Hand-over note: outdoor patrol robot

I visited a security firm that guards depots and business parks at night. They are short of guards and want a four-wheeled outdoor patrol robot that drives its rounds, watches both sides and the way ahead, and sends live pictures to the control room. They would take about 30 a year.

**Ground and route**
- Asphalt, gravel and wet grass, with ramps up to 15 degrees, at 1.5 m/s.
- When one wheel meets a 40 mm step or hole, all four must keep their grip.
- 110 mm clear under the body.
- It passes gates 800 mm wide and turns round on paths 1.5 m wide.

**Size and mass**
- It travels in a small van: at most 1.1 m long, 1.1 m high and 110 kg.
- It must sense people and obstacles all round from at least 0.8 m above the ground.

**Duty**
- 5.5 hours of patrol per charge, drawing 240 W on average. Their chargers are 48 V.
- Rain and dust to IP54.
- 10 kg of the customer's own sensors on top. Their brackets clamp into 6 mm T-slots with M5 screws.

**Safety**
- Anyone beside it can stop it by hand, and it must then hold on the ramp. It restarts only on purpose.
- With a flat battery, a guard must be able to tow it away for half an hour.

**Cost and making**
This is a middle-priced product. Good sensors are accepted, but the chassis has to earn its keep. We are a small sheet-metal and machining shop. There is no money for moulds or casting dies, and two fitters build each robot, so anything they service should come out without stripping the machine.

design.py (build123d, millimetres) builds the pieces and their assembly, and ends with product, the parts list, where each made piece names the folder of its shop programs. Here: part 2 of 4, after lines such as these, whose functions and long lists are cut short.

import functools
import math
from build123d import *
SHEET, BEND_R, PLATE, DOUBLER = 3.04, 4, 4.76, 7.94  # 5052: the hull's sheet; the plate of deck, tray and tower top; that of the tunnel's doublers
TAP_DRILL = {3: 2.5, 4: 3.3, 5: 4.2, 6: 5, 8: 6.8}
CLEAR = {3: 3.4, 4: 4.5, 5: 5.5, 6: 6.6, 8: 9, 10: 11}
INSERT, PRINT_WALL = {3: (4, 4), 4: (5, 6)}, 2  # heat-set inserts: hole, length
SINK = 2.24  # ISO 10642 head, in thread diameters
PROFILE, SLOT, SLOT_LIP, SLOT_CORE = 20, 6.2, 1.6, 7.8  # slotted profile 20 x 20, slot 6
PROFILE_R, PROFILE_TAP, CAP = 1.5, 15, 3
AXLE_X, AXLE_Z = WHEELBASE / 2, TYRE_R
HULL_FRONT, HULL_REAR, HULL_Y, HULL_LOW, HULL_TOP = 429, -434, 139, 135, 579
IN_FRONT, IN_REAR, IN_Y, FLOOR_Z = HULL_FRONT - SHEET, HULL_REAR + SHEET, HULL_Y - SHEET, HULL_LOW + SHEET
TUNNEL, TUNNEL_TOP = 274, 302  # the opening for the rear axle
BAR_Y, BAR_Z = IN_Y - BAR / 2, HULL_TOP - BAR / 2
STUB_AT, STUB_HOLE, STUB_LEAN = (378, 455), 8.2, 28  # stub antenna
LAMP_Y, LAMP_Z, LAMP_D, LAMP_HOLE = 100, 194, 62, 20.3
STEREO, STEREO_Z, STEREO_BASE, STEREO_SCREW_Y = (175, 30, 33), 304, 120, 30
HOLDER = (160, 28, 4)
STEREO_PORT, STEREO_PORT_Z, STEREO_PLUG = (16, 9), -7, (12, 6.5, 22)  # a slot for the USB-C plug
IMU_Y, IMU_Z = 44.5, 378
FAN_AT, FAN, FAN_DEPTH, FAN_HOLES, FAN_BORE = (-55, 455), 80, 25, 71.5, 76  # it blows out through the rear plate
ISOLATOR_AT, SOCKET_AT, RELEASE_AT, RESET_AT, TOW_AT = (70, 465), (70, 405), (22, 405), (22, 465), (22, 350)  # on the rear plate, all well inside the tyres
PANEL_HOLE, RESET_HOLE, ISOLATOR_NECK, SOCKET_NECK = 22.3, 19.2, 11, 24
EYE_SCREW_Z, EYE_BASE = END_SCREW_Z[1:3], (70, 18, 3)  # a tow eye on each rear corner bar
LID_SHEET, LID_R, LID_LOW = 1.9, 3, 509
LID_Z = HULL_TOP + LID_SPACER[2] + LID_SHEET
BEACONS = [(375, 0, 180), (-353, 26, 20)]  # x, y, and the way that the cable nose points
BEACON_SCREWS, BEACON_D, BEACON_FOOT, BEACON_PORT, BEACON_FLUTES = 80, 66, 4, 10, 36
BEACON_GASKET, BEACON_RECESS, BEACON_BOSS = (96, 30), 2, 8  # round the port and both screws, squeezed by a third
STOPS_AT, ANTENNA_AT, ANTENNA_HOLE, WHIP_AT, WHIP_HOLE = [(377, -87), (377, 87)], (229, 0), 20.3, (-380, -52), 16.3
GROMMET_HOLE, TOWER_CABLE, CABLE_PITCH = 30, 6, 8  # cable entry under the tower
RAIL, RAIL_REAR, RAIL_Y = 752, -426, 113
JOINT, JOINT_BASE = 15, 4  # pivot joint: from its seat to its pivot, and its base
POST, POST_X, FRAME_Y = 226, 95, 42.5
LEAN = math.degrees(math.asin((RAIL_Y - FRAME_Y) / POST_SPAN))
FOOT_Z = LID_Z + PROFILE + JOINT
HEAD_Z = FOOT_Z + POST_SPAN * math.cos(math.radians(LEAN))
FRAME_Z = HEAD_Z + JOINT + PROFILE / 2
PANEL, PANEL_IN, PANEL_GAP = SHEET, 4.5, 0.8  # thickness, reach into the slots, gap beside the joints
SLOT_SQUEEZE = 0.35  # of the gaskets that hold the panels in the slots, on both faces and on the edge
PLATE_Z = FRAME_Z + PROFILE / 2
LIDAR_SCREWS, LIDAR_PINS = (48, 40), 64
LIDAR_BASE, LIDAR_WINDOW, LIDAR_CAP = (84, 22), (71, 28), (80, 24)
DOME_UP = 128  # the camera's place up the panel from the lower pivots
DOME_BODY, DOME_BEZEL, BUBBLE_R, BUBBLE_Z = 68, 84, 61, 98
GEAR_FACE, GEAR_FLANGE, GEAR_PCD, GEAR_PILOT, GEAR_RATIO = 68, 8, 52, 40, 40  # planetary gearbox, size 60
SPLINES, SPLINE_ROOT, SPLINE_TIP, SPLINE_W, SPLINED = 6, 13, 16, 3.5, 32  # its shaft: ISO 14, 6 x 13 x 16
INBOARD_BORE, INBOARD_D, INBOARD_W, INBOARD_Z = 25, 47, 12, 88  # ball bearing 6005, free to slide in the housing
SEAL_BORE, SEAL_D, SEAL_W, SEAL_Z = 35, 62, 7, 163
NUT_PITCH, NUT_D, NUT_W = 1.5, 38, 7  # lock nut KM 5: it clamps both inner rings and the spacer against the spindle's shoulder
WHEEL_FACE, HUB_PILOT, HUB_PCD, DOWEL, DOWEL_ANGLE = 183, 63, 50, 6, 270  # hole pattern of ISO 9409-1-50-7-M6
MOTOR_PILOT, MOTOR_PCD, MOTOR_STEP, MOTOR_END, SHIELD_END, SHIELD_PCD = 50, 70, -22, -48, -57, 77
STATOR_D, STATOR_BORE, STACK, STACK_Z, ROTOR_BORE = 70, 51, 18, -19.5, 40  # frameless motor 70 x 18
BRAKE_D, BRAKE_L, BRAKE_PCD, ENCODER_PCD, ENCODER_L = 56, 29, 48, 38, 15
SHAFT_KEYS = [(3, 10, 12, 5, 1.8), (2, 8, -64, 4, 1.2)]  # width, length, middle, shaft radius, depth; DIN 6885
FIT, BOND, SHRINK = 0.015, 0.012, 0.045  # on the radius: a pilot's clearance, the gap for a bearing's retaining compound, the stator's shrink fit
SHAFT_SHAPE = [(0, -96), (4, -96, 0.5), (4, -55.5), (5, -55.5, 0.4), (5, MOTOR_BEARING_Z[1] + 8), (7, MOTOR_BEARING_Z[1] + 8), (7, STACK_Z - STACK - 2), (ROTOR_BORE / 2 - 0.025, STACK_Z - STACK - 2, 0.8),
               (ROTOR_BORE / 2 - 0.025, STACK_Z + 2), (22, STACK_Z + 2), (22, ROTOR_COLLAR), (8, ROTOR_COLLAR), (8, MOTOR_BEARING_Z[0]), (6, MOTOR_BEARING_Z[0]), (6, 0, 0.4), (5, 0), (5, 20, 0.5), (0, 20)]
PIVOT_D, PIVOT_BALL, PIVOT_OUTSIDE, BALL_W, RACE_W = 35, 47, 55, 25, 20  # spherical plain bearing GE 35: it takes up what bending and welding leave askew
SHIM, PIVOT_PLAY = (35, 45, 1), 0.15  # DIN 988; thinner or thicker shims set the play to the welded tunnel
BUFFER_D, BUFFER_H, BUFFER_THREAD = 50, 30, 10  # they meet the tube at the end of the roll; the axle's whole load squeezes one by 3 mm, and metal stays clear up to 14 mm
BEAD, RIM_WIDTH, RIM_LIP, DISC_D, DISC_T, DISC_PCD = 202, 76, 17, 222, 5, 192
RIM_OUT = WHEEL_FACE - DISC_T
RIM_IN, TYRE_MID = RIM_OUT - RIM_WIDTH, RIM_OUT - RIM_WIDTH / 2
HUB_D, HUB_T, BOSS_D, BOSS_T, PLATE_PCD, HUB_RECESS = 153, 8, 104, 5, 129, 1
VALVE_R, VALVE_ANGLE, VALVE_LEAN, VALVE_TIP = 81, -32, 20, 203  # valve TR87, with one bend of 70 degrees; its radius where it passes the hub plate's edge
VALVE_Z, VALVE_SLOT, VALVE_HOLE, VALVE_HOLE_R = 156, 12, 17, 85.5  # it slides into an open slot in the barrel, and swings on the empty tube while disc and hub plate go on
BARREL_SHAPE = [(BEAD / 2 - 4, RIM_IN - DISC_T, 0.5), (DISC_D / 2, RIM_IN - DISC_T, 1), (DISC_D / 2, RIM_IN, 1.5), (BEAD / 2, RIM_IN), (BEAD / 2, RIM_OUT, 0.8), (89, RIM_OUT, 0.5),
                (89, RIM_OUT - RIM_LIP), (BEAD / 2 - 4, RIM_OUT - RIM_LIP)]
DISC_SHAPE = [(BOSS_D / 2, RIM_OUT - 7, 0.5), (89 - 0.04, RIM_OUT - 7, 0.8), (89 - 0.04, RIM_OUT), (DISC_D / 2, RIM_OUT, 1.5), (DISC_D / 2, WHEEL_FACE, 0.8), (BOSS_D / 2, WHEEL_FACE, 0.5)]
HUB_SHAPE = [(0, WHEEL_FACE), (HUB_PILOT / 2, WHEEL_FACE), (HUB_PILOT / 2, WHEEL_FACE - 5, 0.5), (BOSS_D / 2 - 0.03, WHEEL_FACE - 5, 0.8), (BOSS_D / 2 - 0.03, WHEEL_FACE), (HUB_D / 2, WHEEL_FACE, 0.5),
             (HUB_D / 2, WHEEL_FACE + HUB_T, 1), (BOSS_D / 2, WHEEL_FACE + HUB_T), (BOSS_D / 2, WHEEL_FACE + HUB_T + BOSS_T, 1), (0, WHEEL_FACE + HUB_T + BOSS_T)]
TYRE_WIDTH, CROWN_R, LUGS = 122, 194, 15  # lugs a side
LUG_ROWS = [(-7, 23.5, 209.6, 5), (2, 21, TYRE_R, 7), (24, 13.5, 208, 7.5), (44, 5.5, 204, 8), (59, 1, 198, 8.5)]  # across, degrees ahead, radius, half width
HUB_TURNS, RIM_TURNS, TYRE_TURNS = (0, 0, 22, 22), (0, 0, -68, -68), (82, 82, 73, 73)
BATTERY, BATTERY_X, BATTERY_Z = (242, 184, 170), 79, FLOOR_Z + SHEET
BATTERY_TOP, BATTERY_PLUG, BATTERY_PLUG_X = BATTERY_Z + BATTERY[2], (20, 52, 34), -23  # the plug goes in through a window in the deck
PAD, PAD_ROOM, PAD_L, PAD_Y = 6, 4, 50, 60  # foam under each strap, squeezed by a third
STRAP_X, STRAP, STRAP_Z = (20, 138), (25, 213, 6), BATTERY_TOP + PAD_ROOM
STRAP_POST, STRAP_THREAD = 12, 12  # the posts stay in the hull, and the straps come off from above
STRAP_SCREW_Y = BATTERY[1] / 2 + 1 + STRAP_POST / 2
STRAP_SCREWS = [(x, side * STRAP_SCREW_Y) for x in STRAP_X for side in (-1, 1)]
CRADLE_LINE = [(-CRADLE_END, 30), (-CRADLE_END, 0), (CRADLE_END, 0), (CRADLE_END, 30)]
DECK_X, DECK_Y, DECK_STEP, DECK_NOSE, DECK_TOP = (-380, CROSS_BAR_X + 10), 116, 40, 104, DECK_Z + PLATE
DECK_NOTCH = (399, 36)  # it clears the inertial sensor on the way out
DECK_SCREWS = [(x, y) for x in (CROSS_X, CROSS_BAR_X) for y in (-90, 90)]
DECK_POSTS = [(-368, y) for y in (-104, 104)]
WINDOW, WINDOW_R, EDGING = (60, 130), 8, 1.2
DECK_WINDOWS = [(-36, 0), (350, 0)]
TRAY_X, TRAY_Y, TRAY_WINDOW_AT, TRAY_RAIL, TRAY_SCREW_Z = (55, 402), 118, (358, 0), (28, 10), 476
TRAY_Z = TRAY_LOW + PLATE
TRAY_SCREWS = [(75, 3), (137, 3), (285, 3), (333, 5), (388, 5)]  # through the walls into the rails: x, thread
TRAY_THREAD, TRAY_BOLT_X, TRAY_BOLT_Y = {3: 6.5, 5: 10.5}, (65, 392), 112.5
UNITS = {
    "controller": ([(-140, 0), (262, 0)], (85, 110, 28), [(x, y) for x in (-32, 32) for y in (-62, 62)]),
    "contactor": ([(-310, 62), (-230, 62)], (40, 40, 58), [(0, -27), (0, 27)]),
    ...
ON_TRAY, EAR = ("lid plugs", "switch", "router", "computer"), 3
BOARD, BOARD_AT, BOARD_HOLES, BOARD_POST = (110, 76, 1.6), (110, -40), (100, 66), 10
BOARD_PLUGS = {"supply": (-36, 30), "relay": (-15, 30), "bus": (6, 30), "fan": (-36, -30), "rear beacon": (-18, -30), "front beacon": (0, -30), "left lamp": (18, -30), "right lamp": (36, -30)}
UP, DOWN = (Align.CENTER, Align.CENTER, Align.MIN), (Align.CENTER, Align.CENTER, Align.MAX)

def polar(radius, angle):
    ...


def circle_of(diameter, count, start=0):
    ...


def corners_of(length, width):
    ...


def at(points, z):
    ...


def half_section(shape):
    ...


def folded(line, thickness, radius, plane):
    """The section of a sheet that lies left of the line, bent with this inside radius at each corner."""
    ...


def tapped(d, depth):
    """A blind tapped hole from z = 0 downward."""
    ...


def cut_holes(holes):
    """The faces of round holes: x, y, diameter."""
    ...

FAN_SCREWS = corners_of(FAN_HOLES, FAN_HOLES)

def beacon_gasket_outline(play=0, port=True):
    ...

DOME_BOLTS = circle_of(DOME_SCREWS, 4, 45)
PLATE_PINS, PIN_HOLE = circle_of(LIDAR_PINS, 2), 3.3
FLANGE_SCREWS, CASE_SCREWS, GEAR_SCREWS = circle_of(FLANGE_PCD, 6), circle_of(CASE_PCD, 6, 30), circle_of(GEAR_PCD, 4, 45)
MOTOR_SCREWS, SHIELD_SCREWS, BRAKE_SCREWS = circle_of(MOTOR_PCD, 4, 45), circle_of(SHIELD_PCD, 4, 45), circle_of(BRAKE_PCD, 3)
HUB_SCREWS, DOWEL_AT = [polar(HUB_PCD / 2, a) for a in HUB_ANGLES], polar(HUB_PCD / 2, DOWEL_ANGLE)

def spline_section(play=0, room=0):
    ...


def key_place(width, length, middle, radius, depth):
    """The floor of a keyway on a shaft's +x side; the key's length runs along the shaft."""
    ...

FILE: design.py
def make_rotor_shaft():
    with BuildPart() as shaft:
        revolve(half_section(SHAFT_SHAPE), Axis.Z)
        for key in SHAFT_KEYS:
            with BuildSketch(key_place(*key)):
                SlotOverall(key[1], key[0])
            extrude(amount=3, mode=Mode.SUBTRACT)
    return shaft.part


# ---- Wheel
DISC_SCREWS, PLATE_BOLTS, VALVE_AT = circle_of(DISC_PCD, 6), circle_of(PLATE_PCD, 4), polar(VALVE_HOLE_R, VALVE_ANGLE)
BARREL_THREAD, DOWEL_HOLE, DOWEL_DEPTH = 12.5, DOWEL + 0.2, 6


def make_rim_barrel():
    with BuildPart() as barrel:
        revolve(half_section(BARREL_SHAPE), Axis.Z)
        with Locations(*at(DISC_SCREWS, RIM_OUT)):
            add(tapped(5, BARREL_THREAD), mode=Mode.SUBTRACT)
        with Locations(Rot(0, 0, VALVE_ANGLE) * Pos(DISC_PCD / 2, 0, VALVE_Z - VALVE_SLOT / 2)):
            Box(20, VALVE_SLOT, RIM_WIDTH, align=UP, mode=Mode.SUBTRACT)
    return barrel.part


def make_rim_disc():
    with BuildPart() as disc:
        revolve(half_section(DISC_SHAPE), Axis.Z)
        with Locations(*at(DISC_SCREWS, WHEEL_FACE)):
            CounterSinkHole(CLEAR[5] / 2, SINK * 5 / 2, counter_sink_angle=90)
        with Locations(*at(PLATE_BOLTS, WHEEL_FACE)):
            Hole(4)
        with Locations((*VALVE_AT, WHEEL_FACE)):
            Hole(VALVE_HOLE / 2)
    return disc.part


def make_hub_plate():
    with BuildPart() as plate:
        revolve(half_section(HUB_SHAPE), Axis.Z)
        with Locations(*at(PLATE_BOLTS, WHEEL_FACE + HUB_T)):
            CounterSinkHole(CLEAR[8] / 2, SINK * 8 / 2, counter_sink_angle=90)
        with Locations(*at(HUB_SCREWS, WHEEL_FACE + HUB_T + BOSS_T)):
            CounterSinkHole(CLEAR[6] / 2, SINK * 6 / 2 + HUB_RECESS, counter_sink_angle=90)
        with Locations((*DOWEL_AT, WHEEL_FACE)):
            Cylinder(DOWEL_HOLE / 2, DOWEL_DEPTH, align=UP, mode=Mode.SUBTRACT)
    return plate.part


# ---- Battery cradle, deck, tray and board
CRADLE_W, STRAP_POST_L = 2 * STRAP_SCREW_Y + STRAP_POST + 4, STRAP_Z - BATTERY_Z


def make_battery_cradle():
    with BuildPart() as cradle:
        extrude(folded(CRADLE_LINE, SHEET, BEND_R, Plane.XZ), CRADLE_W / 2, both=True)
        with Locations(*[(x - BATTERY_X, y) for x, y in STRAP_SCREWS]):
            Hole(CLEAR[5] / 2)
    return cradle.part


def make_strap_post():
    with BuildPart() as post:
        Box(STRAP_POST, STRAP_POST, STRAP_POST_L, align=UP)
        with Locations(Pos(0, 0, STRAP_POST_L), Rot(180, 0, 0)):
            add(tapped(5, STRAP_THREAD), mode=Mode.SUBTRACT)
    return post.part


def make_battery_strap():
    with BuildPart() as strap:
        Box(*STRAP, align=UP)
        with Locations((0, -STRAP_SCREW_Y, STRAP[2]), (0, STRAP_SCREW_Y, STRAP[2])):
            CounterSinkHole(CLEAR[5] / 2, SINK * 5 / 2, counter_sink_angle=90)
    return strap.part


def pad_outline():
    with BuildSketch() as outline:
        RectangleRounded(STRAP[0], PAD_L, 2)
    return outline.sketch


def make_battery_pad():
    with BuildPart() as pad:
        extrude(pad_outline(), PAD)
    return pad.part


def unit_screws(on_tray):
    return [(x + u, y + v) for name, (places, _, holes) in UNITS.items() if (name in ON_TRAY) == on_tray for x, y in places for u, v in holes]


BOARD_SCREWS = [(BOARD_AT[0] + x, BOARD_AT[1] + y) for x, y in corners_of(*BOARD_HOLES)]


def deck_outline():
    with BuildSketch() as outline:
        edge = [DECK_NOTCH, (DECK_X[1], DECK_NOTCH[1] + 12), (DECK_X[1], DECK_NOSE), (DECK_STEP, DECK_NOSE), (DECK_STEP, DECK_Y), (DECK_X[0], DECK_Y)]
        Polygon(*edge, *[(x, -y) for x, y in reversed(edge)], align=None)
        fillet(outline.vertices(), 5)
        add(list(cut_holes([(x, y, CLEAR[5]) for x, y in DECK_SCREWS + DECK_POSTS])), mode=Mode.SUBTRACT)
        with Locations(*DECK_WINDOWS):
            RectangleRounded(*WINDOW, WINDOW_R, mode=Mode.SUBTRACT)
    return outline.sketch


def make_deck():
    with BuildPart() as deck:
        extrude(deck_outline(), PLATE)
        with Locations(*unit_screws(False)):
            Hole(2)
        with Locations(*BOARD_SCREWS):
            Hole(1.5)
    return deck.part


TRAY_BOLTS = [(x, side * TRAY_BOLT_Y) for x in TRAY_BOLT_X for side in (-1, 1)]


def tray_outline():
    with BuildSketch() as outline:
        with Locations((sum(TRAY_X) / 2, 0)):
            RectangleRounded(TRAY_X[1] - TRAY_X[0], 2 * TRAY_Y, 5)
        with Locations(TRAY_WINDOW_AT):
            RectangleRounded(*WINDOW, WINDOW_R, mode=Mode.SUBTRACT)
    return outline.sketch


def make_tray():
    with BuildPart() as tray:
        extrude(tray_outline(), PLATE)
        with Locations(*unit_screws(True)):
            Hole(2)
        with Locations(*TRAY_BOLTS):
            Hole(CLEAR[4] / 2)
    return tray.part


TRAY_RAIL_Y = IN_Y - TRAY_RAIL[0] / 2


def make_tray_rail():
    """Along z, with the wall on its +x side."""
    with BuildPart() as rail:
        with Locations((0, 0, TRAY_X[0])):
            Box(*TRAY_RAIL, TRAY_X[1] - TRAY_X[0], align=UP)
        for z, d in TRAY_SCREWS:
            with Locations(Location((TRAY_RAIL[0] / 2, 0, z), (0, 90, 0))):
                add(tapped(d, TRAY_THREAD[d]), mode=Mode.SUBTRACT)
        with Locations(*[Location((TRAY_BOLT_Y - TRAY_RAIL_Y, 0, z), (90, 0, 0)) for z in TRAY_BOLT_X]):
            Hole(2)
    return rail.part


BOARD_HOLE, BOARD_R = 3.2, 3


def make_main_board():
    with BuildPart() as board:
        with BuildSketch():
            RectangleRounded(*BOARD[:2], BOARD_R)
            with Locations(*corners_of(*BOARD_HOLES)):
                Circle(BOARD_HOLE / 2, mode=Mode.SUBTRACT)
        extrude(amount=BOARD[2])
    return board.part


# ---- Standard parts
KEY_SIZE = {"cap": {3: 2.5, 4: 3, 5: 4, 6: 5}, "low": {3: 2, 4: 2.5, 5: 3, 6: 4, 8: 5, 10: 6}}


@functools.cache
def make_screw(kind, d, length):
    """ISO 4762 cap, ISO 7380 button or ISO 10642 countersunk; the shank points to -z."""
    tip = [(0, -length), (d / 2, -length, 0.1 * d), (d / 2, -(SINK - 1) * d / 2 if kind == "sunk" else 0)]
    head_r = {"cap": {3: 5.5, 4: 7, 5: 8.5, 6: 10}.get(d), "button": {3: 5.7, 4: 7.6, 5: 9.5, 10: 17.5}.get(d), "sunk": SINK * d}[kind] / 2
    top = {"cap": d, "button": 0.55 * d, "sunk": 0}[kind]
    with BuildPart() as screw:
        if kind == "button":
            with BuildSketch(Plane.XZ):
                with BuildLine():
                    Polyline((0.4 * d, top), (0, top), (0, -length), (0.4 * d, -length), (d / 2, 0.1 * d - length), (d / 2, 0), (head_r, 0), (head_r, 0.08 * d))
                    RadiusArc((head_r, 0.08 * d), (0.4 * d, top), -1.05 * d)
                make_face()
            revolve(axis=Axis.Z)
        else:
            revolve(half_section(tip + [(head_r, 0)] + [(head_r, top, 0.08 * d)] * (kind == "cap") + [(0, top)]), Axis.Z)
        with BuildSketch(Plane.XY.offset(top)):
            RegularPolygon(KEY_SIZE["cap" if kind == "cap" else "low"][d] / 2, 6, major_radius=False)
        extrude(amount=-(0.55 if kind == "cap" else 0.4) * d, mode=Mode.SUBTRACT)
    return screw.part


@functools.cache
def make_nut(d, flats, height, collar=0):
    with BuildPart() as nut:
        with BuildSketch():
            RegularPolygon(flats / 2, 6, major_radius=False)
        extrude(amount=height)
        if collar:
            Cylinder(0.47 * flats, collar, align=UP)
        Hole(d / 2)
    return nut.part


def make_ring(bore, outside, width, low=0):
    with BuildPart() as ring:
        revolve(half_section([(bore / 2, low), (outside / 2, low), (outside / 2, low + width), (bore / 2, low + width)]), Axis.Z)
    return ring.part


def race(bore, outside):
    """The diameter at which a ball bearing's two rings are drawn to meet."""
    return bore + 0.32 * (outside - bore)


def make_inner_ring(bore, outside, width):
    return make_ring(bore, race(bore, outside), width)


def make_outer_ring(bore, outside, width):
    return make_ring(race(bore, outside) + 0.1, outside, width)


def make_insert(d):
    outside, length = INSERT[d]
    return make_ring(d, outside, length, -length)


def make_spindle_nut():
    with BuildPart() as nut:
        revolve(half_section([(INBOARD_BORE / 2, 0), (NUT_D / 2, 0, 0.5), (NUT_D / 2, NUT_W - 1.8), (15.8, NUT_W), (INBOARD_BORE / 2, NUT_W)]), Axis.Z)
        with PolarLocations(NUT_D / 2, 4):
            Box(4, 5, NUT_W, align=UP, mode=Mode.SUBTRACT)
    return nut.part


def make_hammer_nut():
    """Its shoulders lie on z = 0, under the lips, and a leaf spring on the slot's floor keeps it where it is put; the slot runs along x."""
    floor = SLOT_CORE / 2 + SLOT_LIP - PROFILE / 2
    with BuildPart() as nut:
        with BuildSketch(Plane.YZ):
            Polygon((-5, 0), (-5, -2.1), (-4, -3.1), (4, -3.1), (5, -2.1), (5, 0), (2.9, 0), (2.9, 1.3), (-2.9, 1.3), (-2.9, 0), align=None)
        extrude(amount=2.9, both=True)
        with BuildSketch(Plane.XZ):
            Polygon((2.9, -3.1), (6.5, floor), (6.5, floor + 0.3), (2.9, -2.8), align=None)
        extrude(amount=1.5, both=True)
        Hole(2.5)
    return nut.part


def make_end_cap():
    with BuildPart() as cap:
        with BuildSketch():
            RectangleRounded(PROFILE, PROFILE, PROFILE_R)
        extrude(amount=CAP)
        chamfer(cap.edges().group_by(Axis.Z)[-1], 0.6)
        Cylinder(TAP_DRILL[5] / 2 + 0.04, 5, align=DOWN)
    return cap.part


def make_slot_gasket():
    """A rubber channel in the slot on a post's +y side, drawn as wide as it is before the panel goes in."""
    face, lip, floor, jaw = PROFILE / 2, PROFILE / 2 - SLOT_LIP, SLOT_CORE / 2, PANEL / 2 - SLOT_SQUEEZE
    half = [(2.8, floor), (SLOT / 2, floor + 0.3), (SLOT / 2, lip - 2), (SLOT / 2 + 0.6, lip), (SLOT / 2, lip), (SLOT / 2, face), (PANEL / 2, face), (jaw, face - 0.6), (jaw, face - PANEL_IN + SLOT_SQUEEZE)]
    with BuildPart() as gasket:
        with BuildSketch():
            Polygon(*half, *[(-x, y) for x, y in reversed(half)], align=None)
        extrude(amount=POST)
    return gasket.part


def make_key(width, length):
    with BuildPart() as key:
        with BuildSketch():
            SlotOverall(length, width)
        extrude(amount=width)
    return key.part


def make_dowel():
    with BuildPart() as dowel:
        revolve(half_section([(0, 0), (DOWEL / 2, 0, 0.6), (DOWEL / 2, 14, 0.6), (0, 14)]), Axis.Z)
    return dowel.part


def make_circlip(seat, free_edge, thickness):
    """Drawn sprung into its groove, whose floor has the diameter seat."""
    way = 1 if free_edge > seat else -1
    with BuildPart() as clip:
        with BuildSketch():
            Circle(max(seat, free_edge) / 2)
            Circle(min(seat, free_edge) / 2, mode=Mode.SUBTRACT)
            eyes = [polar(free_edge / 2 - way * 0.8, a) for a in (-90 - 14, -90 + 14)]
            with Locations(*eyes):
                Circle(2.2)
                Circle(1, mode=Mode.SUBTRACT)
            Rectangle(3, 40, align=(Align.CENTER, Align.MAX), mode=Mode.SUBTRACT)
        extrude(amount=thickness)
    return clip.part


def make_shaft_seal():
    """The air side lies on z = 0, the open side faces +z."""
    r, rim = SEAL_BORE / 2, SEAL_D / 2
    with BuildPart() as seal:
        revolve(half_section([(r + 1.5, 0), (rim, 0, 0.6), (rim, SEAL_W, 0.6), (rim - 2.6, SEAL_W), (rim - 2.6, 2), (r + 2.4, 2), (r + 2.6, 6.4), (r + 1.5, 6.6), (r, 5), (r + 1.4, 1.8), (r, 0.7), (r, 0.3)]), Axis.Z)
    return seal.part


def make_o_ring(groove, bore, cord):
    with BuildPart() as ring:
        Torus((groove[0] + bore / 2) / 2, cord / 2)
    return ring.part


def make_pivot_ball():
    with BuildPart() as ball:
        Sphere(PIVOT_BALL / 2)
        Cylinder(PIVOT_BALL / 2 + 1, BALL_W, mode=Mode.INTERSECT)
        Hole(PIVOT_D / 2)
    return ball.part


def make_pivot_race():
    with BuildPart() as outer:
        revolve(half_section([(0, -RACE_W / 2), (PIVOT_OUTSIDE / 2, -RACE_W / 2, 1), (PIVOT_OUTSIDE / 2, RACE_W / 2, 1), (0, RACE_W / 2)]), Axis.Z)
        Sphere(PIVOT_BALL / 2 + 0.02, mode=Mode.SUBTRACT)
    return outer.part


def make_pivot_shim():
    with BuildPart() as ring:
        with BuildSketch():
            Circle(SHIM[1] / 2)
            Circle(SHIM[0] / 2 + 0.03, mode=Mode.SUBTRACT)
        extrude(amount=SHIM[2])
    return ring.part


def make_buffer():
    with BuildPart() as buffer:
        Cylinder(BUFFER_D / 2, BUFFER_H, align=DOWN)
        Cylinder(5, BUFFER_THREAD, align=DOWN, mode=Mode.SUBTRACT)
    return buffer.part


def make_tow_eye():
    """A loop on a plate; its screws lie along y."""
    with BuildPart() as eye:
        with Locations(Location((0, 0, EYE_BASE[2]), (0, 90, 0))):
            Torus(17, 3)
        split(bisect_by=Plane.XY.offset(EYE_BASE[2]))
        with BuildSketch():
            SlotOverall(*EYE_BASE[:2], rotation=90)
            with Locations(*circle_of(EYE_SCREW_Z[1] - EYE_SCREW_Z[0], 2, 90)):
                Circle(CLEAR[5] / 2, mode=Mode.SUBTRACT)
        extrude(amount=EYE_BASE[2])
    return eye.part


def make_grommet(hole, bore, panel, barb):
    with BuildPart() as grommet:
        revolve(half_section([(bore / 2, 2), (bore / 2, -panel - 2), (hole / 2 + barb, -panel - 2, 0.7), (hole / 2 + barb, -panel), (hole / 2, -panel), (hole / 2, 0), (hole / 2 + 2.5, 0), (hole / 2 + 2.5, 2, 1)]), Axis.Z)
    return grommet.part


def make_cable_entry():
    """A grommet with a tight hole for each of the tower's cables; it is slit, and goes round them once their plugs are through the lid."""
    with BuildPart() as entry:
        add(make_grommet(GROMMET_HOLE, 0, LID_SHEET, 2.5))
        with GridLocations(0, CABLE_PITCH, 1, 3):
            Hole(TOWER_CABLE / 2)
    return entry.part


def make_edging():
    """A rubber channel round a window in the deck or the tray."""
    with BuildPart() as edging:
        for low, height, lip in ((-EDGING, EDGING, 3), (0, PLATE, 0), (PLATE, EDGING, 3)):
            with BuildSketch(Plane.XY.offset(low)):
                RectangleRounded(WINDOW[0] + 2 * lip, WINDOW[1] + 2 * lip, WINDOW_R + lip)
                RectangleRounded(WINDOW[0] - 2 * EDGING, WINDOW[1] - 2 * EDGING, WINDOW_R - EDGING, mode=Mode.SUBTRACT)
            extrude(amount=height)
    return edging.part


def make_socket_cap():
    """It is pushed over the socket's neck, and has a pull tab and a tether to a ring behind it."""
    bore = 0.97 * SOCKET_NECK / 2
    with BuildPart() as cap:
        revolve(half_section([(0, 12), (bore, 12), (bore, 5.5, 0.5), (bore + 2, 5.5), (bore + 2, 14, 0.5), (0, 14)]), Axis.Z)
        revolve(half_section([(bore, 3), (bore + 2.5, 3), (bore + 2.5, 4.5), (bore, 4.5)]), Axis.Z)
        extrude(folded([(-bore - 1, 13), (-40, 13), (-40, 3), (-bore - 1, 3)], 1.5, 3, Plane.YZ), 3, both=True)
        with Locations((0, bore + 6.5, 12)):
            Box(10, 13, 2)
    return cap.part


def make_standoff(d, flats, height, stud):
    """Tapped at the top, a stud below."""
    with BuildPart() as post:
        with BuildSketch():
            RegularPolygon(flats / 2, 6, major_radius=False)
        extrude(amount=height)
        Cylinder(d / 2, stud, align=DOWN)
        with Locations((0, 0, height)):
            Cylinder(d / 2, 2 * d, align=DOWN, mode=Mode.SUBTRACT)
    return post.part


# ---- Bought parts of the drive
def make_gearbox_housing():
    with BuildPart() as housing:
        revolve(half_section([(MOTOR_PILOT / 2, 0), (40, 0, 0.5), (40, GEAR_FLANGE), (30, GEAR_FLANGE), (30, GEAR_FACE, 0.5), (GEAR_PILOT / 2 - FIT, GEAR_FACE), (GEAR_PILOT / 2 - FIT, GEAR_FACE + 3, 0.5),
                              (8.55, GEAR_FACE + 3), (8.55, 56), (23, 56), (23, 24), (12.05, 24), (12.05, 3), (MOTOR_PILOT / 2, 3)]), Axis.Z)
        with Locations(*MOTOR_SCREWS):
            Hole(CLEAR[4] / 2)
        with Locations(*at(GEAR_SCREWS, GEAR_FACE)):
            Cylinder(2.5, 9, align=DOWN, mode=Mode.SUBTRACT)
    return housing.part


def make_gearbox_input():
    with BuildPart() as sun:
        revolve(half_section([(5, 4, 0.4), (12, 4), (12, 24.1), (14, 24.1), (14, 27), (5, 27), (5, 38), (0, 38), (0, 21), (5, 21)]), Axis.Z)
        with Locations((3.2, 0, 4)):
            Box(6.4, SHAFT_KEYS[0][0], 17, align=UP, mode=Mode.SUBTRACT)
    return sun.part


def make_gearbox_output():
    with BuildPart() as carrier:
        revolve(half_section([(0, 38.5), (5.5, 38.5), (5.5, 30), (22.5, 30), (22.5, 55.9), (8.5, 55.9), (8.5, GEAR_FACE + 5), (0, GEAR_FACE + 5)]), Axis.Z)
        extrude(Pos(0, 0, GEAR_FACE + 5) * spline_section(), SPLINED)
        revolve(half_section([(SPLINE_ROOT / 2, GEAR_FACE + 5 + SPLINED), (9, GEAR_FACE + 4 + SPLINED), (9, GEAR_FACE + 5 + SPLINED)]), Axis.Z, mode=Mode.SUBTRACT)
    return carrier.part


def make_stator():
    with BuildPart() as stack:
        Cylinder(STATOR_D / 2, STACK, align=UP)
        Hole(STATOR_BORE / 2)
        with PolarLocations(STATOR_BORE / 2, 18):
            Box(2.4, 1.2, STACK, align=UP, mode=Mode.SUBTRACT)
    return stack.part


def make_windings():
    """The end turns on both faces of the stack."""
    with BuildPart() as windings:
        revolve(half_section([(26.8, -5, 1.5), (33, -5, 1.5), (33, 0), (26.8, 0)]), Axis.Z)
        revolve(half_section([(26.8, STACK), (33, STACK), (33, STACK + 5, 1.5), (26.8, STACK + 5, 1.5)]), Axis.Z)
    return windings.part


def make_hall_board():
    with BuildPart() as board:
        with BuildSketch(Plane.XY.offset(STACK + 5)):
            Circle(32)
            Circle(26, mode=Mode.SUBTRACT)
            Rectangle(STATOR_D, STATOR_D, align=(Align.MAX, Align.CENTER), mode=Mode.SUBTRACT)
        extrude(amount=1.2)
    return board.part


def make_rotor():
    with BuildPart() as rotor:
        with BuildSketch(Plane.XY.offset(-2)):
            Circle(STATOR_BORE / 2 - 0.6)
            Circle(ROTOR_BORE / 2, mode=Mode.SUBTRACT)
            with PolarLocations(STATOR_BORE / 2 - 0.6, 20):
                Rectangle(5, 0.5, mode=Mode.SUBTRACT)
        extrude(amount=STACK + 4)
    return rotor.part


ENCODER_SCREWS = circle_of(ENCODER_PCD, 2, 90)

def make_brake_body():
    """Friction flange, sleeves, armature and coil body; it bolts on at z = 0."""
    with BuildPart() as body:
        Cylinder(BRAKE_D / 2, 2, align=UP)
        with Locations(*BRAKE_SCREWS):
            Cylinder(2.75, 8, align=UP)
        revolve(half_section([(0, 7), (BRAKE_D / 2 - 0.5, 7), (BRAKE_D / 2 - 0.5, 10), (BRAKE_D / 2, 10), (BRAKE_D / 2, BRAKE_L, 0.5), (0, BRAKE_L)]), Axis.Z)
        Hole(7.5)
        with Locations(*BRAKE_SCREWS):
            Hole(1.6)
        with Locations(*at(ENCODER_SCREWS, BRAKE_L)):
            Cylinder(1.5, 7, align=DOWN, mode=Mode.SUBTRACT)
    return body.part


def make_brake_disc():
    with BuildPart() as disc:
        revolve(half_section([(4, 2), (20, 2), (20, 7), (7, 7), (7, 12), (4, 12)]), Axis.Z)
        with Locations((2.5, 0, 2)):
            Box(5, SHAFT_KEYS[1][0], 10, align=UP, mode=Mode.SUBTRACT)
    return disc.part


def make_encoder():
    with BuildPart() as case:
        with BuildSketch():
            SlotOverall(ENCODER_PCD + 8, 9, rotation=90)
            with Locations(*ENCODER_SCREWS):
                Circle(1.6, mode=Mode.SUBTRACT)
        extrude(amount=2.5)
        Cylinder(15, ENCODER_L, align=UP)
        revolve(half_section([(0, 0), (6.1, 0), (6.1, 4), (13, 4), (13, 12), (0, 12)]), Axis.Z, mode=Mode.SUBTRACT)
    return case.part


def make_encoder_disc():
    with BuildPart() as disc:
        revolve(half_section([(4.02, 1, 0.4), (6, 1), (6, 7), (12, 7), (12, 8), (6, 8), (6, 9), (4.02, 9)]), Axis.Z)
    return disc.part


# ---- Tyre and tube, about the tyre's middle
def carcass_section(inset):
    """The tyre's section, or with an inset the room inside it."""
    side, bead = RIM_WIDTH / 2 - inset, BEAD / 2 + (inset > 7) * (inset - 7)
    neck, shoulder, crown = (DISC_D / 2 + 2, side), (181 - 0.8 * inset, 52 - 0.7 * inset), CROWN_R - inset
    with BuildSketch(Plane.XZ) as section:
        with BuildLine():
            for way in (1, -1):
                Line((bead, way * side), (neck[0], way * side))
                ThreePointArc((neck[0], way * side), (155, way * (TYRE_WIDTH / 2 - inset)), (shoulder[0], way * shoulder[1]))
            ThreePointArc(shoulder, (crown, 0), (shoulder[0], -shoulder[1]))
            Line((bead, side), (bead, -side))
        make_face()
    return section.sketch


def lug_section(across, ahead, radius, half):
    """A lug's section at one place across the tread; it widens toward its root."""
    root = CROWN_R - 6 - abs(across) * 0.38 if across < 50 else 160
    plane = Plane.XY.offset(across).rotated((0, 0, -ahead))
    return plane * Wire.make_polygon([(root, -half - 7), (radius, -half), (radius, half), (root, half + 7)])


@functools.cache
def make_tyre():
    lug = Solid.make_loft([lug_section(*row) for row in LUG_ROWS], ruled=True)
    with BuildPart() as tyre:
        revolve(carcass_section(0), Axis.Z)
        add([side.rotate(Axis.Z, (k + shift) * 360 / LUGS) for side, shift in ((lug, 0), (lug.mirror(Plane.XY), 0.5)) for k in range(LUGS)])
        revolve(carcass_section(6), Axis.Z, mode=Mode.SUBTRACT)
    return tyre.part


def valve_point(z):
    """On the valve's leaning leg."""
    return VALVE_R + (WHEEL_FACE + HUB_T - z) * math.tan(math.radians(VALVE_LEAN)), 0, z - TYRE_MID


def make_inner_tube():
    """With its bent valve on +x."""
    with BuildPart() as tube:
        revolve(carcass_section(7), Axis.Z)
        with BuildLine() as bend:
            FilletPolyline((BEAD / 2 + 1, 0, VALVE_Z - TYRE_MID), valve_point(VALVE_Z), valve_point(VALVE_TIP - 5), radius=6)
        with BuildSketch(Plane(bend.line @ 0, z_dir=bend.line % 0)):
            Circle(3.5)
        sweep(path=bend.line)
        with Locations(Location(valve_point(VALVE_TIP), (0, -VALVE_LEAN, 0))):
            Cylinder(4.5, 9, align=DOWN)
        revolve(carcass_section(8.5), Axis.Z, mode=Mode.SUBTRACT)
    return tube.part


# ---- Pivot joints of the tower: the seat lies on z = 0, the pivot runs along x
def fork(inner, outer):
    with BuildPart() as half:
        with BuildSketch(Plane.YZ):
            with Locations((0, JOINT / 2)):
                Rectangle(PROFILE, JOINT)
            with Locations((0, JOINT)):
                Circle(PROFILE / 2)
        extrude(amount=outer, both=True)
        Box(PROFILE, PROFILE, JOINT_BASE, align=UP)
        with Locations((0, 0, JOINT_BASE)):
            Box(2 * inner, PROFILE, 2 * JOINT, align=UP, mode=Mode.SUBTRACT)
        Cylinder(CLEAR[5] / 2, JOINT_BASE, align=UP, mode=Mode.SUBTRACT)
    return half.part


JOINT_PIVOT = Location((PROFILE / 2, 0, JOINT), (0, 90, 0))


def make_outer_fork():
    with BuildPart() as half:
        add(fork(7, PROFILE / 2))
        with Locations(JOINT_PIVOT):
            Hole(2.5)
            Cone(2.6, SINK * 5 / 2, SINK * 5 / 2 - 2.6, align=DOWN, mode=Mode.SUBTRACT)
    return half.part


def make_inner_fork():
    with BuildPart() as half:
        add(fork(4.9, 7))
        with Locations(JOINT_PIVOT):
            Hole(2.6)
    return half.part


# ---- Dome camera; z runs out from the panel
def make_dome_body():
    with BuildPart() as body:
        with BuildSketch(Plane.XZ):
            with BuildLine():
                ThreePointArc((82, 0), (83.5, 30), (79.5, DOME_BODY))
                Polyline((79.5, DOME_BODY), (76, DOME_BODY), (76, 12), (30, 12), (30, 50), (10, 50), (10, 40), (0, 40), (0, 0), (82, 0))
            make_face()
        revolve(axis=Axis.Z)
        with Locations(*DOME_BOLTS):
            Cylinder(2, 9, align=UP, mode=Mode.SUBTRACT)
    return body.part


def make_dome_bezel():
    with BuildPart() as bezel:
        revolve(half_section([(76, DOME_BODY), (79, DOME_BODY), (78, DOME_BODY + 5), (BUBBLE_R + 3, DOME_BEZEL), (BUBBLE_R, DOME_BEZEL), (BUBBLE_R, DOME_BEZEL - 6), (74, DOME_BODY + 3)]), Axis.Z)
    return bezel.part


def make_dome_bubble():
    with BuildPart() as bubble:
        with BuildSketch(Plane.XZ):
            for radius, mode in ((BUBBLE_R, Mode.ADD), (BUBBLE_R - 2, Mode.SUBTRACT)):
                with BuildLine():
                    RadiusArc((0, BUBBLE_Z + radius), (radius, BUBBLE_Z), radius)
                    Polyline((radius, BUBBLE_Z), (radius, DOME_BEZEL - 6), (0, DOME_BEZEL - 6), (0, BUBBLE_Z + radius))
                make_face(mode=mode)
        revolve(axis=Axis.Z)
    return bubble.part


def make_pan_yoke():
    with BuildPart() as yoke:
        revolve(half_section([(0, 40.1), (9.95, 40.1), (9.95, 50.1), (56, 50.1), (56, 53), (0, 53)]), Axis.Z)
        with BuildSketch(Plane.XZ.offset(40.1), Plane.XZ.offset(-45.1)):
            with Locations((0, (BUBBLE_Z + 53) / 2)):
                Rectangle(30, BUBBLE_Z - 53)
            with Locations((0, BUBBLE_Z)):
                Circle(15)
                Circle(5, mode=Mode.SUBTRACT)
        extrude(amount=5)
    return yoke.part


def make_camera_head():
    """The tilting ball with its lens, about the bubble's centre; it tilts about y."""
    with BuildPart() as head:
        Sphere(44)
        Box(100, 80, 100, mode=Mode.INTERSECT)
        Cylinder(4.95, 90, rotation=(90, 0, 0))
        revolve(half_section([(0, 30), (19, 30), (19, 52, 1), (15, 52), (13, 48), (0, 50)]), Axis.Z)
    return head.part


# ---- Lidar; z = 0 on the top plate
LIDAR_PLUG = (-62, 9)  # the plug's end: x, z


def make_lidar_base():
    radius, height = LIDAR_BASE[0] / 2, LIDAR_BASE[1]
    with BuildPart() as base:
        revolve(half_section([(0, 0), (radius, 0), (radius, 4), (radius - 4, height), (6, height), (6, 12), (0, 12)]), Axis.Z)
        with Locations((0, 0, 4)):
            with PolarLocations(radius, 30):
                Box(13, 3.6, height, align=UP, mode=Mode.SUBTRACT)
        with Locations(*corners_of(*LIDAR_SCREWS)):
            Cylinder(2, 8, align=UP, mode=Mode.SUBTRACT)
        with Locations(*PLATE_PINS):
            Cylinder(1.5, 3, align=DOWN)
        with Locations(Location((-30, 0, LIDAR_PLUG[1]), (0, -90, 0))):
            Cylinder(7, radius - 28, align=UP)
    return base.part


def make_lidar_plug():
    with BuildPart() as plug:
        with Locations(Location((LIDAR_PLUG[0], 0, LIDAR_PLUG[1]), (0, 90, 0))):
            Cylinder(6, -LIDAR_PLUG[0] - LIDAR_BASE[0] / 2 - 2, align=UP)
    return plug.part


def make_lidar_window():
    return make_ring(LIDAR_WINDOW[0] - 4, LIDAR_WINDOW[0], LIDAR_WINDOW[1], LIDAR_BASE[1])


def make_lidar_cap():
    low, radius = LIDAR_BASE[1] + LIDAR_WINDOW[1], LIDAR_CAP[0] / 2
    with BuildPart() as cap:
        revolve(half_section([(0, low), (radius - 2, low), (radius, low + 5), (radius, low + LIDAR_CAP[1], 1), (0, low + LIDAR_CAP[1])]), Axis.Z)
        with Locations((0, 0, low + 7)):
            with PolarLocations(radius, 30):
                Box(30, 2.8, LIDAR_CAP[1], align=UP, mode=Mode.SUBTRACT)
    return cap.part


def make_lidar_rotor():
    with BuildPart() as rotor:
        revolve(half_section([(0, 12.1), (5.95, 12.1), (5.95, 23), (31, 23), (31, 49), (0, 49)]), Axis.Z)
        with Locations((31, 0, 36)):
            Box(10, 44, 20, mode=Mode.SUBTRACT)
        with Locations(*[Location((26, y, 36), (0, 90, 0)) for y in (-9, 9)]):
            Cylinder(7.5, 2, align=UP)
    return rotor.part


# ---- Lamps, stereo camera, antennas and switches; z = 0 on the face that carries each
def make_beacon_base():
    with BuildPart() as base:
        with BuildSketch():
            Ellipse(40, 50)
        extrude(amount=BEACON_FOOT)
        with BuildSketch(Plane.XY.offset(BEACON_FOOT)):
            Ellipse(40, 50)
        with BuildSketch(Plane.XY.offset(17)):
            Ellipse(BEACON_D / 2 + 1, BEACON_D / 2 + 1.5)
        loft()
        with BuildSketch():
            with Locations((42, 0)):
                RectangleRounded(20, 15, 4)
        extrude(amount=16.5)
        with Locations(*at(circle_of(BEACON_SCREWS, 2, 90), BEACON_FOOT)):
            Cylinder(4.5, 20, align=UP, mode=Mode.SUBTRACT)
            Hole(CLEAR[4] / 2)
        extrude(beacon_gasket_outline(0.4, port=False), BEACON_RECESS, mode=Mode.SUBTRACT)
    return base.part


def make_beacon_lens():
    radius = BEACON_D / 2
    with BuildPart() as lens:
        revolve(half_section([(0, 17), (radius, 17), (radius, 28), (radius + 1, 29), (radius, 30), (radius, 47), (0, 47)]), Axis.Z)
        with Locations((0, 0, 32)):
            with PolarLocations(radius + 1.8, BEACON_FLUTES):
                Cylinder(2.5, 13, align=UP, mode=Mode.SUBTRACT)
    return lens.part


def make_beacon_cap():
    with BuildPart() as cap:
        with Locations((0, 0, 47)):
            Cylinder(BEACON_D / 2 + 0.5, 10, align=UP)
        fillet(cap.edges().group_by(Axis.Z)[-1], 4)
    return cap.part


def make_headlight():
    with BuildPart() as lamp:
        revolve(half_section([(0, -16), (10, -16), (10, 0), (LAMP_D / 2, 0), (LAMP_D / 2, 6.5, 0.6), (LAMP_D / 2 - 1.5, 6.5), (LAMP_D / 2 - 1.5, 3), (0, 3)]), Axis.Z)
    return lamp.part


def make_headlight_lens():
    with BuildPart() as lens:
        revolve(half_section([(0, 3), (LAMP_D / 2 - 1.5, 3), (LAMP_D / 2 - 1.5, 8, 1), (0, 8)]), Axis.Z)
        with Locations(*at(circle_of(40, 9) + circle_of(15, 3, 20), 8)):
            Cone(2.5, 6, 2.5, align=DOWN, mode=Mode.SUBTRACT)
    return lens.part


def make_stereo_camera():
    with BuildPart() as camera:
        with BuildSketch():
            RectangleRounded(*STEREO[:2], 9)
        extrude(amount=STEREO[2])
        fillet(camera.edges().group_by(Axis.Z)[-1], 1.5)
        with BuildSketch(Plane.XY.offset(STEREO[2])):
            RectangleRounded(STEREO[0] - 6, STEREO[1] - 6, 6)
        extrude(amount=-0.8, mode=Mode.SUBTRACT)
        with Locations(*at(circle_of(STEREO_BASE, 2), STEREO[2])):
            Cylinder(10, 4, align=DOWN, mode=Mode.SUBTRACT)
        with Locations(*circle_of(2 * STEREO_SCREW_Y, 2)):
            Cylinder(1.5, 7, align=UP, mode=Mode.SUBTRACT)
    return camera.part


def make_stereo_plug():
    with BuildPart() as plug:
        with BuildSketch():
            RectangleRounded(*STEREO_PLUG[:2], 2.5)
        extrude(amount=-STEREO_PLUG[2])
    return plug.part


def make_stereo_lens():
    with BuildPart() as lens:
        revolve(half_section([(0, -4), (10, -4), (10, -1), (7, -1), (4, -0.3), (0, 0)]), Axis.Z)
    return lens.part


ANTENNA = (144, 46, 46)  # across, corner radius, height


def make_antenna():
    across, corner, height = ANTENNA
    with BuildPart() as antenna:
        for z, inset in ((0, 0), (12, 0.8), (24, 4), (34, 10), (41.5, 22), (height, 44)):
            with BuildSketch(Plane.XY.offset(z)):
                RectangleRounded(across - 2 * inset, across - 2 * inset, corner * (1 - 1.6 * inset / across))
        loft()
        Cylinder(10, 14, align=DOWN)
    return antenna.part


def make_post_antenna():
    with BuildPart() as antenna:
        revolve(half_section([(0, -12), (8, -12), (8, 0), (12.5, 0), (12, 57, 1.5), (0, 57)]), Axis.Z)
    return antenna.part


def make_stub_antenna():
    """Its stub hangs toward -y."""
    with BuildPart() as antenna:
        revolve(half_section([(0, -10), (4, -10), (4, 0), (6.5, 0), (6.5, 4), (5, 4), (5, 20, 2), (0, 20)]), Axis.Z)
        with Locations(Location((0, 0, 14), (90, 0, 0))):
            Cylinder(4.5, 28, align=UP)
    return antenna.part


def make_stop_body():
    with BuildPart() as body:
        revolve(half_section([(0, -13), (11, -13), (11, 0), (17, 0), (17, 12, 0.6), (9.1, 12), (9.1, 2), (0, 2)]), Axis.Z)
    return body.part


def make_stop_head():
    with BuildPart() as head:
        revolve(half_section([(0, 7), (9, 7), (9, 17), (17.2, 17), (17.2, 11.5), (18.7, 11.5), (19, 25), (20, 25.5), (20, 30, 1.2), (0, 31)]), Axis.Z)
    return head.part


def make_stop_contacts():
    with BuildPart() as contacts:
        with Locations((0, 0, -13)):
            Box(21, 21, 6, align=DOWN)
        with Locations((0, -5, -19), (0, 5, -19)):
            Box(21, 9.7, 22, align=DOWN)
    return contacts.part


def make_isolator():
    """Put in from inside the hull, which lies below z = 0."""
    with BuildPart() as switch:
        Cylinder(24, 32, align=DOWN)
        Cylinder(11, ISOLATOR_NECK, align=UP)
        with Locations((0, 0, ISOLATOR_NECK)):
            Cylinder(5.05, 10, align=DOWN, mode=Mode.SUBTRACT)
        with Locations((-13, 0, -32), (13, 0, -32)):
            Cylinder(4, 10, align=DOWN)
    return switch.part


def make_isolator_key():
    with BuildPart() as key:
        with Locations((0, 0, ISOLATOR_NECK)):
            Cylinder(5, 9.9, align=DOWN)
            Cylinder(8, 2, align=UP)
            Box(20, 6, 11, align=UP)
    return key.part


CONTACT_KEY = (14, 5, 3)  # the contact block clips into the head by it


def make_release_switch():
    with BuildPart() as head:
        revolve(half_section([(0, -16), (11, -16), (11, 0), (15, 0), (15, 9, 1), (9.55, 9), (9.55, 2), (7.05, 2), (7.05, -12), (0, -12)]), Axis.Z)
        with Locations((0, 0, -16)):
            Box(*CONTACT_KEY, align=UP, mode=Mode.SUBTRACT)
    return head.part


def make_release_lock():
    """Its key is drawn out in service."""
    with BuildPart() as lock:
        revolve(half_section([(0, -11.9), (7, -11.9), (7, 2.1), (9.5, 2.1), (9.5, 11, 0.8), (0, 11)]), Axis.Z)
        with Locations((0, 0, 11)):
            Box(2.2, 8, 16, align=DOWN, mode=Mode.SUBTRACT)
    return lock.part


def make_release_contacts():
    with BuildPart() as contacts:
        with Locations((0, 0, -16)):
            Box(30, 30, 6, align=DOWN)
            Box(*CONTACT_KEY, align=UP)
        with Locations((-7.5, 0, -22), (7.5, 0, -22)):
            Box(10, 40, 23, align=DOWN)
    return contacts.part


def make_reset_body():
    with BuildPart() as body:
        revolve(half_section([(0, -30), (8.5, -30), (8.5, -16), (9.5, -16), (9.5, 0), (11, 0), (11, 2, 0.8), (7.3, 2), (7.3, -3), (0, -3)]), Axis.Z)
    return body.part


def make_reset_button():
    with BuildPart() as button:
        revolve(half_section([(0, -0.5), (7.25, -0.5), (7.25, 2.3, 0.25), (0, 2.3)]), Axis.Z)
    return button.part


def make_charge_socket():
    with BuildPart() as socket:
        revolve(half_section([(0, -24), (11, -24), (11, 0), (14, 0), (14, 3), (SOCKET_NECK / 2, 3), (SOCKET_NECK / 2, 12, 0.8), (0, 12)]), Axis.Z)
        with Locations((-4, 0, 2), (4, 0, 2)):
            Cylinder(1.5, 10, align=UP, mode=Mode.SUBTRACT)
        with Locations((-2, 6, 2), (2, 6, 2)):
            Cylinder(0.8, 10, align=UP, mode=Mode.SUBTRACT)
    return socket.part


def make_tow_socket():
    """For the hand switch's plug, drawn with its screw cap on."""
    with BuildPart() as socket:
        revolve(half_section([(0, -20), (11, -20), (11, 0), (14, 0), (14, 3), (12, 3), (12, 9, 0.8), (0, 9)]), Axis.Z)
    return socket.part


def make_fan_frame():
    with BuildPart() as frame:
        with BuildSketch():
            RectangleRounded(FAN, FAN, 4)
            Circle(FAN_BORE / 2, mode=Mode.SUBTRACT)
            with Locations(*FAN_SCREWS):
                Circle(2.15, mode=Mode.SUBTRACT)
        extrude(amount=FAN_DEPTH)
        with BuildSketch():
            Circle(17.5)
            Rectangle(FAN - 2, 4)
            Rectangle(4, FAN - 2)
        extrude(amount=3)
        Cylinder(1.5, 18, align=UP)
    return frame.part


def make_fan_rotor():
    with BuildPart() as rotor:
        revolve(half_section([(1.55, 3.1), (17.5, 3.1), (17.5, 24, 1), (0, 24), (0, 18.1), (1.55, 18.1)]), Axis.Z)
        with Locations(*[Rot(0, 0, 360 * k / 7) * Location((26, 0, 14), (50, 0, 0)) for k in range(7)]):
            Box(20, 18, 1.2)
    return rotor.part


# ---- Electrical units
def make_battery():
    """With a shrouded socket at the rear, and a webbing handle over its middle."""
    with BuildPart() as battery:
        Box(*BATTERY, align=UP)
        fillet(battery.edges(), 5)
        with BuildSketch(Plane.XY.offset(BATTERY[2])):
            with Locations((BATTERY_PLUG_X - BATTERY_X, 0)):
                RectangleRounded(BATTERY_PLUG[0] + 5, BATTERY_PLUG[1] + 5, 5)
                RectangleRounded(BATTERY_PLUG[0] + 0.2, BATTERY_PLUG[1] + 0.2, 3, mode=Mode.SUBTRACT)
        extrude(amount=8)
        handle = [(y, BATTERY[2] + z) for y, z in ((-80, 0), (-60, 0), (-40, 7), (40, 7), (60, 0), (80, 0))]
        extrude(folded(handle, 2, 10, Plane.YZ), 15, both=True)
    return battery.part


def make_battery_plug():
    with BuildPart() as plug:
        with BuildSketch():
            RectangleRounded(*BATTERY_PLUG[:2], 3)
        extrude(amount=BATTERY_PLUG[2])
    return plug.part


def make_imu():
    with BuildPart() as imu:
        with BuildSketch():
            RectangleRounded(2 * IMU_Y + 12, 30, 4)
        extrude(amount=6)
        Box(56, 30, 22, align=UP)
        with Locations(*circle_of(2 * IMU_Y, 2)):
            Hole(1.5)
    return imu.part


# Sockets and studs on top of each unit: x, y, and the plug's width
PORTS = {
    "controller": {"plus": (0, 44, 10), "minus": (0, -44, 10), "bus in": (-30, -44, 8), "bus out": (-30, 44, 8), "enable": (-30, 0, 8), "brakes": (28, -36, 8), "chopper": (28, 36, 8),
                   **{f"{what} {side}": (28, way * y, d) for side, way in (("right", -1), ("left", 1)) for what, y, d in (("motor", 6, 10), ("encoder", 17, 8))}},
    "contactor": {"in": (-11, 0, 9), "out": (11, 0, 9), "coil and mirror": (0, -13, 7)},
    "precharge": {"in": (0, -16, 7), "coil": (0, 0, 7), "out": (0, 16, 7)},
    "charge diode": {"in": (0, 14, 7), "out": (0, -14, 7)},
    "fuse": {"in": (24, 0, 10), "out": (-24, 0, 10)},
    "branch fuses": {"converters in": (-6, -26, 7), "converters out": (6, -26, 7), "charge in": (6, 26, 7), "charge out": (-6, 26, 7)},
    "minus bar": {"battery": (28, 0, 9), "front": (14, 0, 9), "rear": (0, 0, 9), "charger": (-14, 0, 9), "converters": (-28, 0, 9)},
    "converter 24": {"plus": (-20, 30, 7), "minus": (-20, -30, 7), "board": (20, -12, 9), "switch": (20, 12, 9), "backup": (20, 32, 8)},
    "converter 12": {"plus": (-20, 30, 7), "minus": (-20, -30, 7), "computer": (20, -12, 9), "router": (20, 12, 9)},
    "relay": {"first contactor": (-40, 11, 8), "second contactor": (-26, 11, 8), "precharge": (-12, 11, 8), "pilot": (2, 11, 8), "button": (16, 11, 8),
              "rear enable": (-40, -11, 8), "release": (-26, -11, 8), "reset": (-12, -11, 8), "board": (16, -11, 8), "front enable": (40, -11, 8)},
    "backup": {"in": (-44, -10, 8), "out": (-44, 8, 8)},
    "release relay": {"brake right": (0, -22, 7), "brake left": (0, 22, 7), "controller": (0, -8, 8), "backup": (0, 8, 10)},
    "brake resistor": {"leads": (40, 0, 8)},
    "lid plugs": {"rear beacon": (-28, -5, 7), "front beacon": (-16, -5, 7), "button": (-4, 5, 7), "from rear beacon": (8, -5, 7), "from front beacon": (18, -5, 7), "from button": (28, 5, 7)},
    "switch": {"right dome": (-20, 30, 11), "left dome": (-20, -14, 11), "lidar": (-20, 8, 11), "supply": (-20, -34, 8), "computer": (20, -10, 11), "router": (20, 25, 11)},
    "router": {"switch": (20, -20, 11), "supply": (-20, 30, 8), "post": (-20, -25, 7), "left stub": (20, 32, 7), "right stub": (20, 8, 7),
               "dome GNSS": (-20, -12, 7), "dome LTE": (-20, -2, 7), "dome Wi-Fi": (-20, 8, 7)},
    "computer": {"switch": (-62, -72, 11), "supply": (-62, -40, 9), "stereo": (62, -8, 9), "imu": (62, 20, 8), "bus": (62, -36, 8), "board": (62, -60, 8)},
}
PLUG = 6  # how far each stands above its case


def make_unit(name):
    """A case on its mounting ears, with its sockets and, where it gets warm, its fins."""
    _, (length, width, height), holes = UNITS[name]
    with BuildPart() as unit:
        with BuildSketch():
            ears = [2 * max(abs(hole[k]) for hole in holes) + 12 for k in (0, 1)]
            RectangleRounded(*(max(ear, 0.7 * side) for ear, side in zip(ears, (length, width))), 3)
            with Locations(*holes):
                Circle(CLEAR[4] / 2, mode=Mode.SUBTRACT)
        extrude(amount=EAR)
        with BuildSketch():
            Circle(length / 2) if name == "contactor" else RectangleRounded(length, width, 4)
        extrude(amount=height)
        if name in ("computer", "converter 24", "converter 12"):
            fins = 12 if name == "computer" else 3
            with Locations((0, 0, height)):
                with GridLocations(8, 0, fins, 1):
                    Box(4.5, width, 8, align=DOWN, mode=Mode.SUBTRACT)
        for x, y, d in PORTS[name].values():
            with Locations((x, y, height)):
                Cylinder(d / 2, PLUG, align=UP)
    return unit.part


# ---- Places
def frame(origin, x, z):
    return Plane(origin, x, z).location


FLIP = Rot(180, 0, 0)
SIDES = (-1, 1)  # right, left
DRIVES = [frame((x, side * HULL_Y, AXLE_Z), (1, 0, 0), (0, side, 0)) for x in (AXLE_X, -AXLE_X) for side in SIDES]
HUBS = [drive * Rot(0, 0, turn) for drive, turn in zip(DRIVES, HUB_TURNS)]
RIMS = [drive * Rot(0, 0, turn) for drive, turn in zip(DRIVES, RIM_TURNS)]
TYRES = [frame((drive * Pos(0, 0, TYRE_MID)).position, (1, 0, 0), (0, -1, 0)) * Rot(0, 0, turn) for drive, turn in zip(DRIVES, TYRE_TURNS)]  # the lugs point alike on both sides
STATOR = Pos(0, 0, STACK_Z) * FLIP
BRAKE = Pos(0, 0, SHIELD_END) * FLIP
ENCODER = BRAKE * Pos(0, 0, BRAKE_L)
PIVOTS = [frame((-AXLE_X, 0, AXLE_Z), (0, 1, 0), (way, 0, 0)) for way in (1, -1)]
BEACON_PLACES = [Pos(x, y, LID_Z) * Rot(0, 0, turn) for x, y, turn in BEACONS]
UNDER_LID = LID_Z - LID_SHEET
UNDER_STRIP = UNDER_LID - LID_SHEET
LIDAR = Pos(0, 0, PLATE_Z + PLATE)
STOPS = at(STOPS_AT, LID_Z)  # right, left


def on_wall(side, x, z):
    """On a side wall's outer face, z pointing out and y up."""
    return frame((x, side * HULL_Y, z), (-side, 0, 0), (0, side, 0))


def on_end(way, y, z):
    """On the outer face of the front (1) or rear (-1) plate, z pointing out and y up."""
    return frame((HULL_FRONT if way > 0 else HULL_REAR, y, z), (0, way, 0), (way, 0, 0))


def across(x):
    """For a flat piece that stands across the robot, its lower face at x."""
    return frame((x, 0, 0), (0, 1, 0), (1, 0, 0))


def slope(side):
    """At the lower pivots of one side, z up the posts."""
    return Pos(0, side * RAIL_Y, FOOT_Z) * Rot(side * LEAN, 0, 0)


def in_slot(face):
    """A hammer nut under a profile's face; z points out of the face and x along the slot."""
    return face * Pos(0, 0, -SLOT_LIP)


INSIDE = Pos(0, 0, -SHEET) * FLIP  # from a plate's outer face to its inner one
POSTS = [(side, way) for side in SIDES for way in (1, -1)]
OUTWARD = {1: Location(), -1: Rot(0, 0, 180)}  # the pivot screws' heads face away from the tower
OUTER_FORKS = ([Pos(way * POST_X, side * RAIL_Y, FOOT_Z - JOINT) * OUTWARD[way] for side, way in POSTS]
               + [Pos(way * POST_X, side * FRAME_Y, HEAD_Z + JOINT) * OUTWARD[way] * FLIP for side, way in POSTS])
INNER_FORKS = [slope(side) * Pos(way * POST_X, 0, 0) * end for side, way in POSTS for end in (Pos(0, 0, JOINT) * FLIP, Pos(0, 0, JOINT + POST))]
PANELS = [slope(side) * frame((0, -side * PANEL / 2, 0), (-side, 0, 0), (0, side, 0)) for side in SIDES]
DOMES = [panel * Pos(0, DOME_UP, PANEL) for panel in PANELS]
HEADS = [dome * Rot(0, 0, 90) * Pos(0, 0, BUBBLE_Z) for dome in DOMES]
FRAME_SIDES = [frame((0, side * FRAME_Y, FRAME_Z), (0, side, 0), (1, 0, 0)) for side in SIDES]
LAMPS = [on_end(1, side * LAMP_Y, LAMP_Z) for side in SIDES]
STEREO_PLACE = on_end(1, 0, STEREO_Z) * Pos(0, 0, HOLDER[2])
STUBS = [on_wall(side, *STUB_AT) * Rot(0, 0, -side * STUB_LEAN) for side in SIDES]
FAN_PLACE, ISOLATOR, SOCKET, RELEASE, RESET, TOW = (on_end(-1, *place) for place in (FAN_AT, ISOLATOR_AT, SOCKET_AT, RELEASE_AT, RESET_AT, TOW_AT))
POST_PLACES = [slope(side) * Pos(way * POST_X, 0, JOINT) for side, way in POSTS]
SLOT_GASKETS = [post * Rot(0, 0, turn) for post, (side, way) in zip(POST_PLACES, POSTS) for turn in (90 * way, 90 + 90 * side)]  # toward the side panel, and toward the end panel
BATTERY_PLUG_PLACE = Pos(BATTERY_PLUG_X, 0, BATTERY_TOP)
BOARD_Z = DECK_TOP + BOARD_POST
ROOF_Z = TUNNEL_TOP + SHEET


def unit_places(name):
    return at(UNITS[name][0], TRAY_Z if name in ON_TRAY else DECK_TOP)


def each(frames, *places):
    return [outer * inner for outer in frames for inner in places]


def turned_over(points, z):
    return [p * FLIP for p in at(points, z)]


def placed(piece, places):
    return [place * piece for place in places]


def wall_screws(points):
    return [on_wall(side, x, z) for side in SIDES for x, z in points]


def end_screws(points, ways=(1, -1)):
    return [on_end(way, y, z) for way in ways for y, z in points]


def corner_screws(heights):
    return [(side * BAR_Y, z) for side in SIDES for z in heights]


# ---- Cables
BEND = 3.2  # radius of a bend, in cable diameters
RED, BLACK, ORANGE, GREY, BLUE, YELLOW = (f"{colour} rubber" for colour in ("red", "black", "orange", "grey", "blue", "yellow"))


def cable(d, finish, points, body_of=lambda point: "frame"):
    """A cable along straight runs, with a bend of BEND diameters at each corner."""
    points = [Vector(p) for p in points]
    ways = [(b - a).normalized() for a, b in zip(points, points[1:])]
    through = [(points[0], ways[0])]
    for corner, before, after in zip(points[1:], ways, ways[1:]):
        half = math.radians(before.get_angle(after)) / 2
        lead = BEND * d * math.tan(half)
        middle = corner + (after - before).normalized() * BEND * d * (1 / math.cos(half) - 1)
        through += [(corner - before * lead, before), *[(middle, (before + after).normalized())] * (half > 0.4), (corner + after * lead, after)]
    through.append((points[-1], ways[-1]))
    return {"d": d, "finish": finish, "through": [[body_of(p), [round(v, 2) for v in p], [round(v, 4) for v in way]] for p, way in through]}


def port(unit, name, copy=0, beside=0):
    """The top of a unit's socket or stud."""
    x, y, _ = PORTS[unit][name]
    return (unit_places(unit)[copy] * Pos(x, y + beside, UNITS[unit][1][2] + PLUG)).position


def plug(name):
    return Vector(*BOARD_AT, BOARD_Z + BOARD[2]) + BOARD_PLUGS[name]


def point(place, x, y, z):
    return (place * Pos(x, y, z)).position


def arch(start, level, *rest):
    """Straight up or down from start to the level, along it past the rest, and straight to the last of them."""
    return [start, *[(*tuple(p)[:2], level) for p in (start, *rest)], rest[-1]]


def rise(start, low, riser, high, end):
    """Along the level low to a riser, and from there along the level high."""
    return arch(start, low, (*riser, low))[:-1] + arch((*riser, low), high, end)[1:]


def loop(start, level, turn, lane, *rest):
    """Rearward along the level to x = turn, across to the lane, and back."""
    return arch(start, level, (turn, start.Y), (turn, lane), *rest)


def to_rear(start, level, *rest):
    """Along the level, and then straight back into a part of the rear plate."""
    *between, end = rest
    return arch(start, level, *between, between[-1])[:-2] + [(end.X + 18, end.Y, end.Z), end]
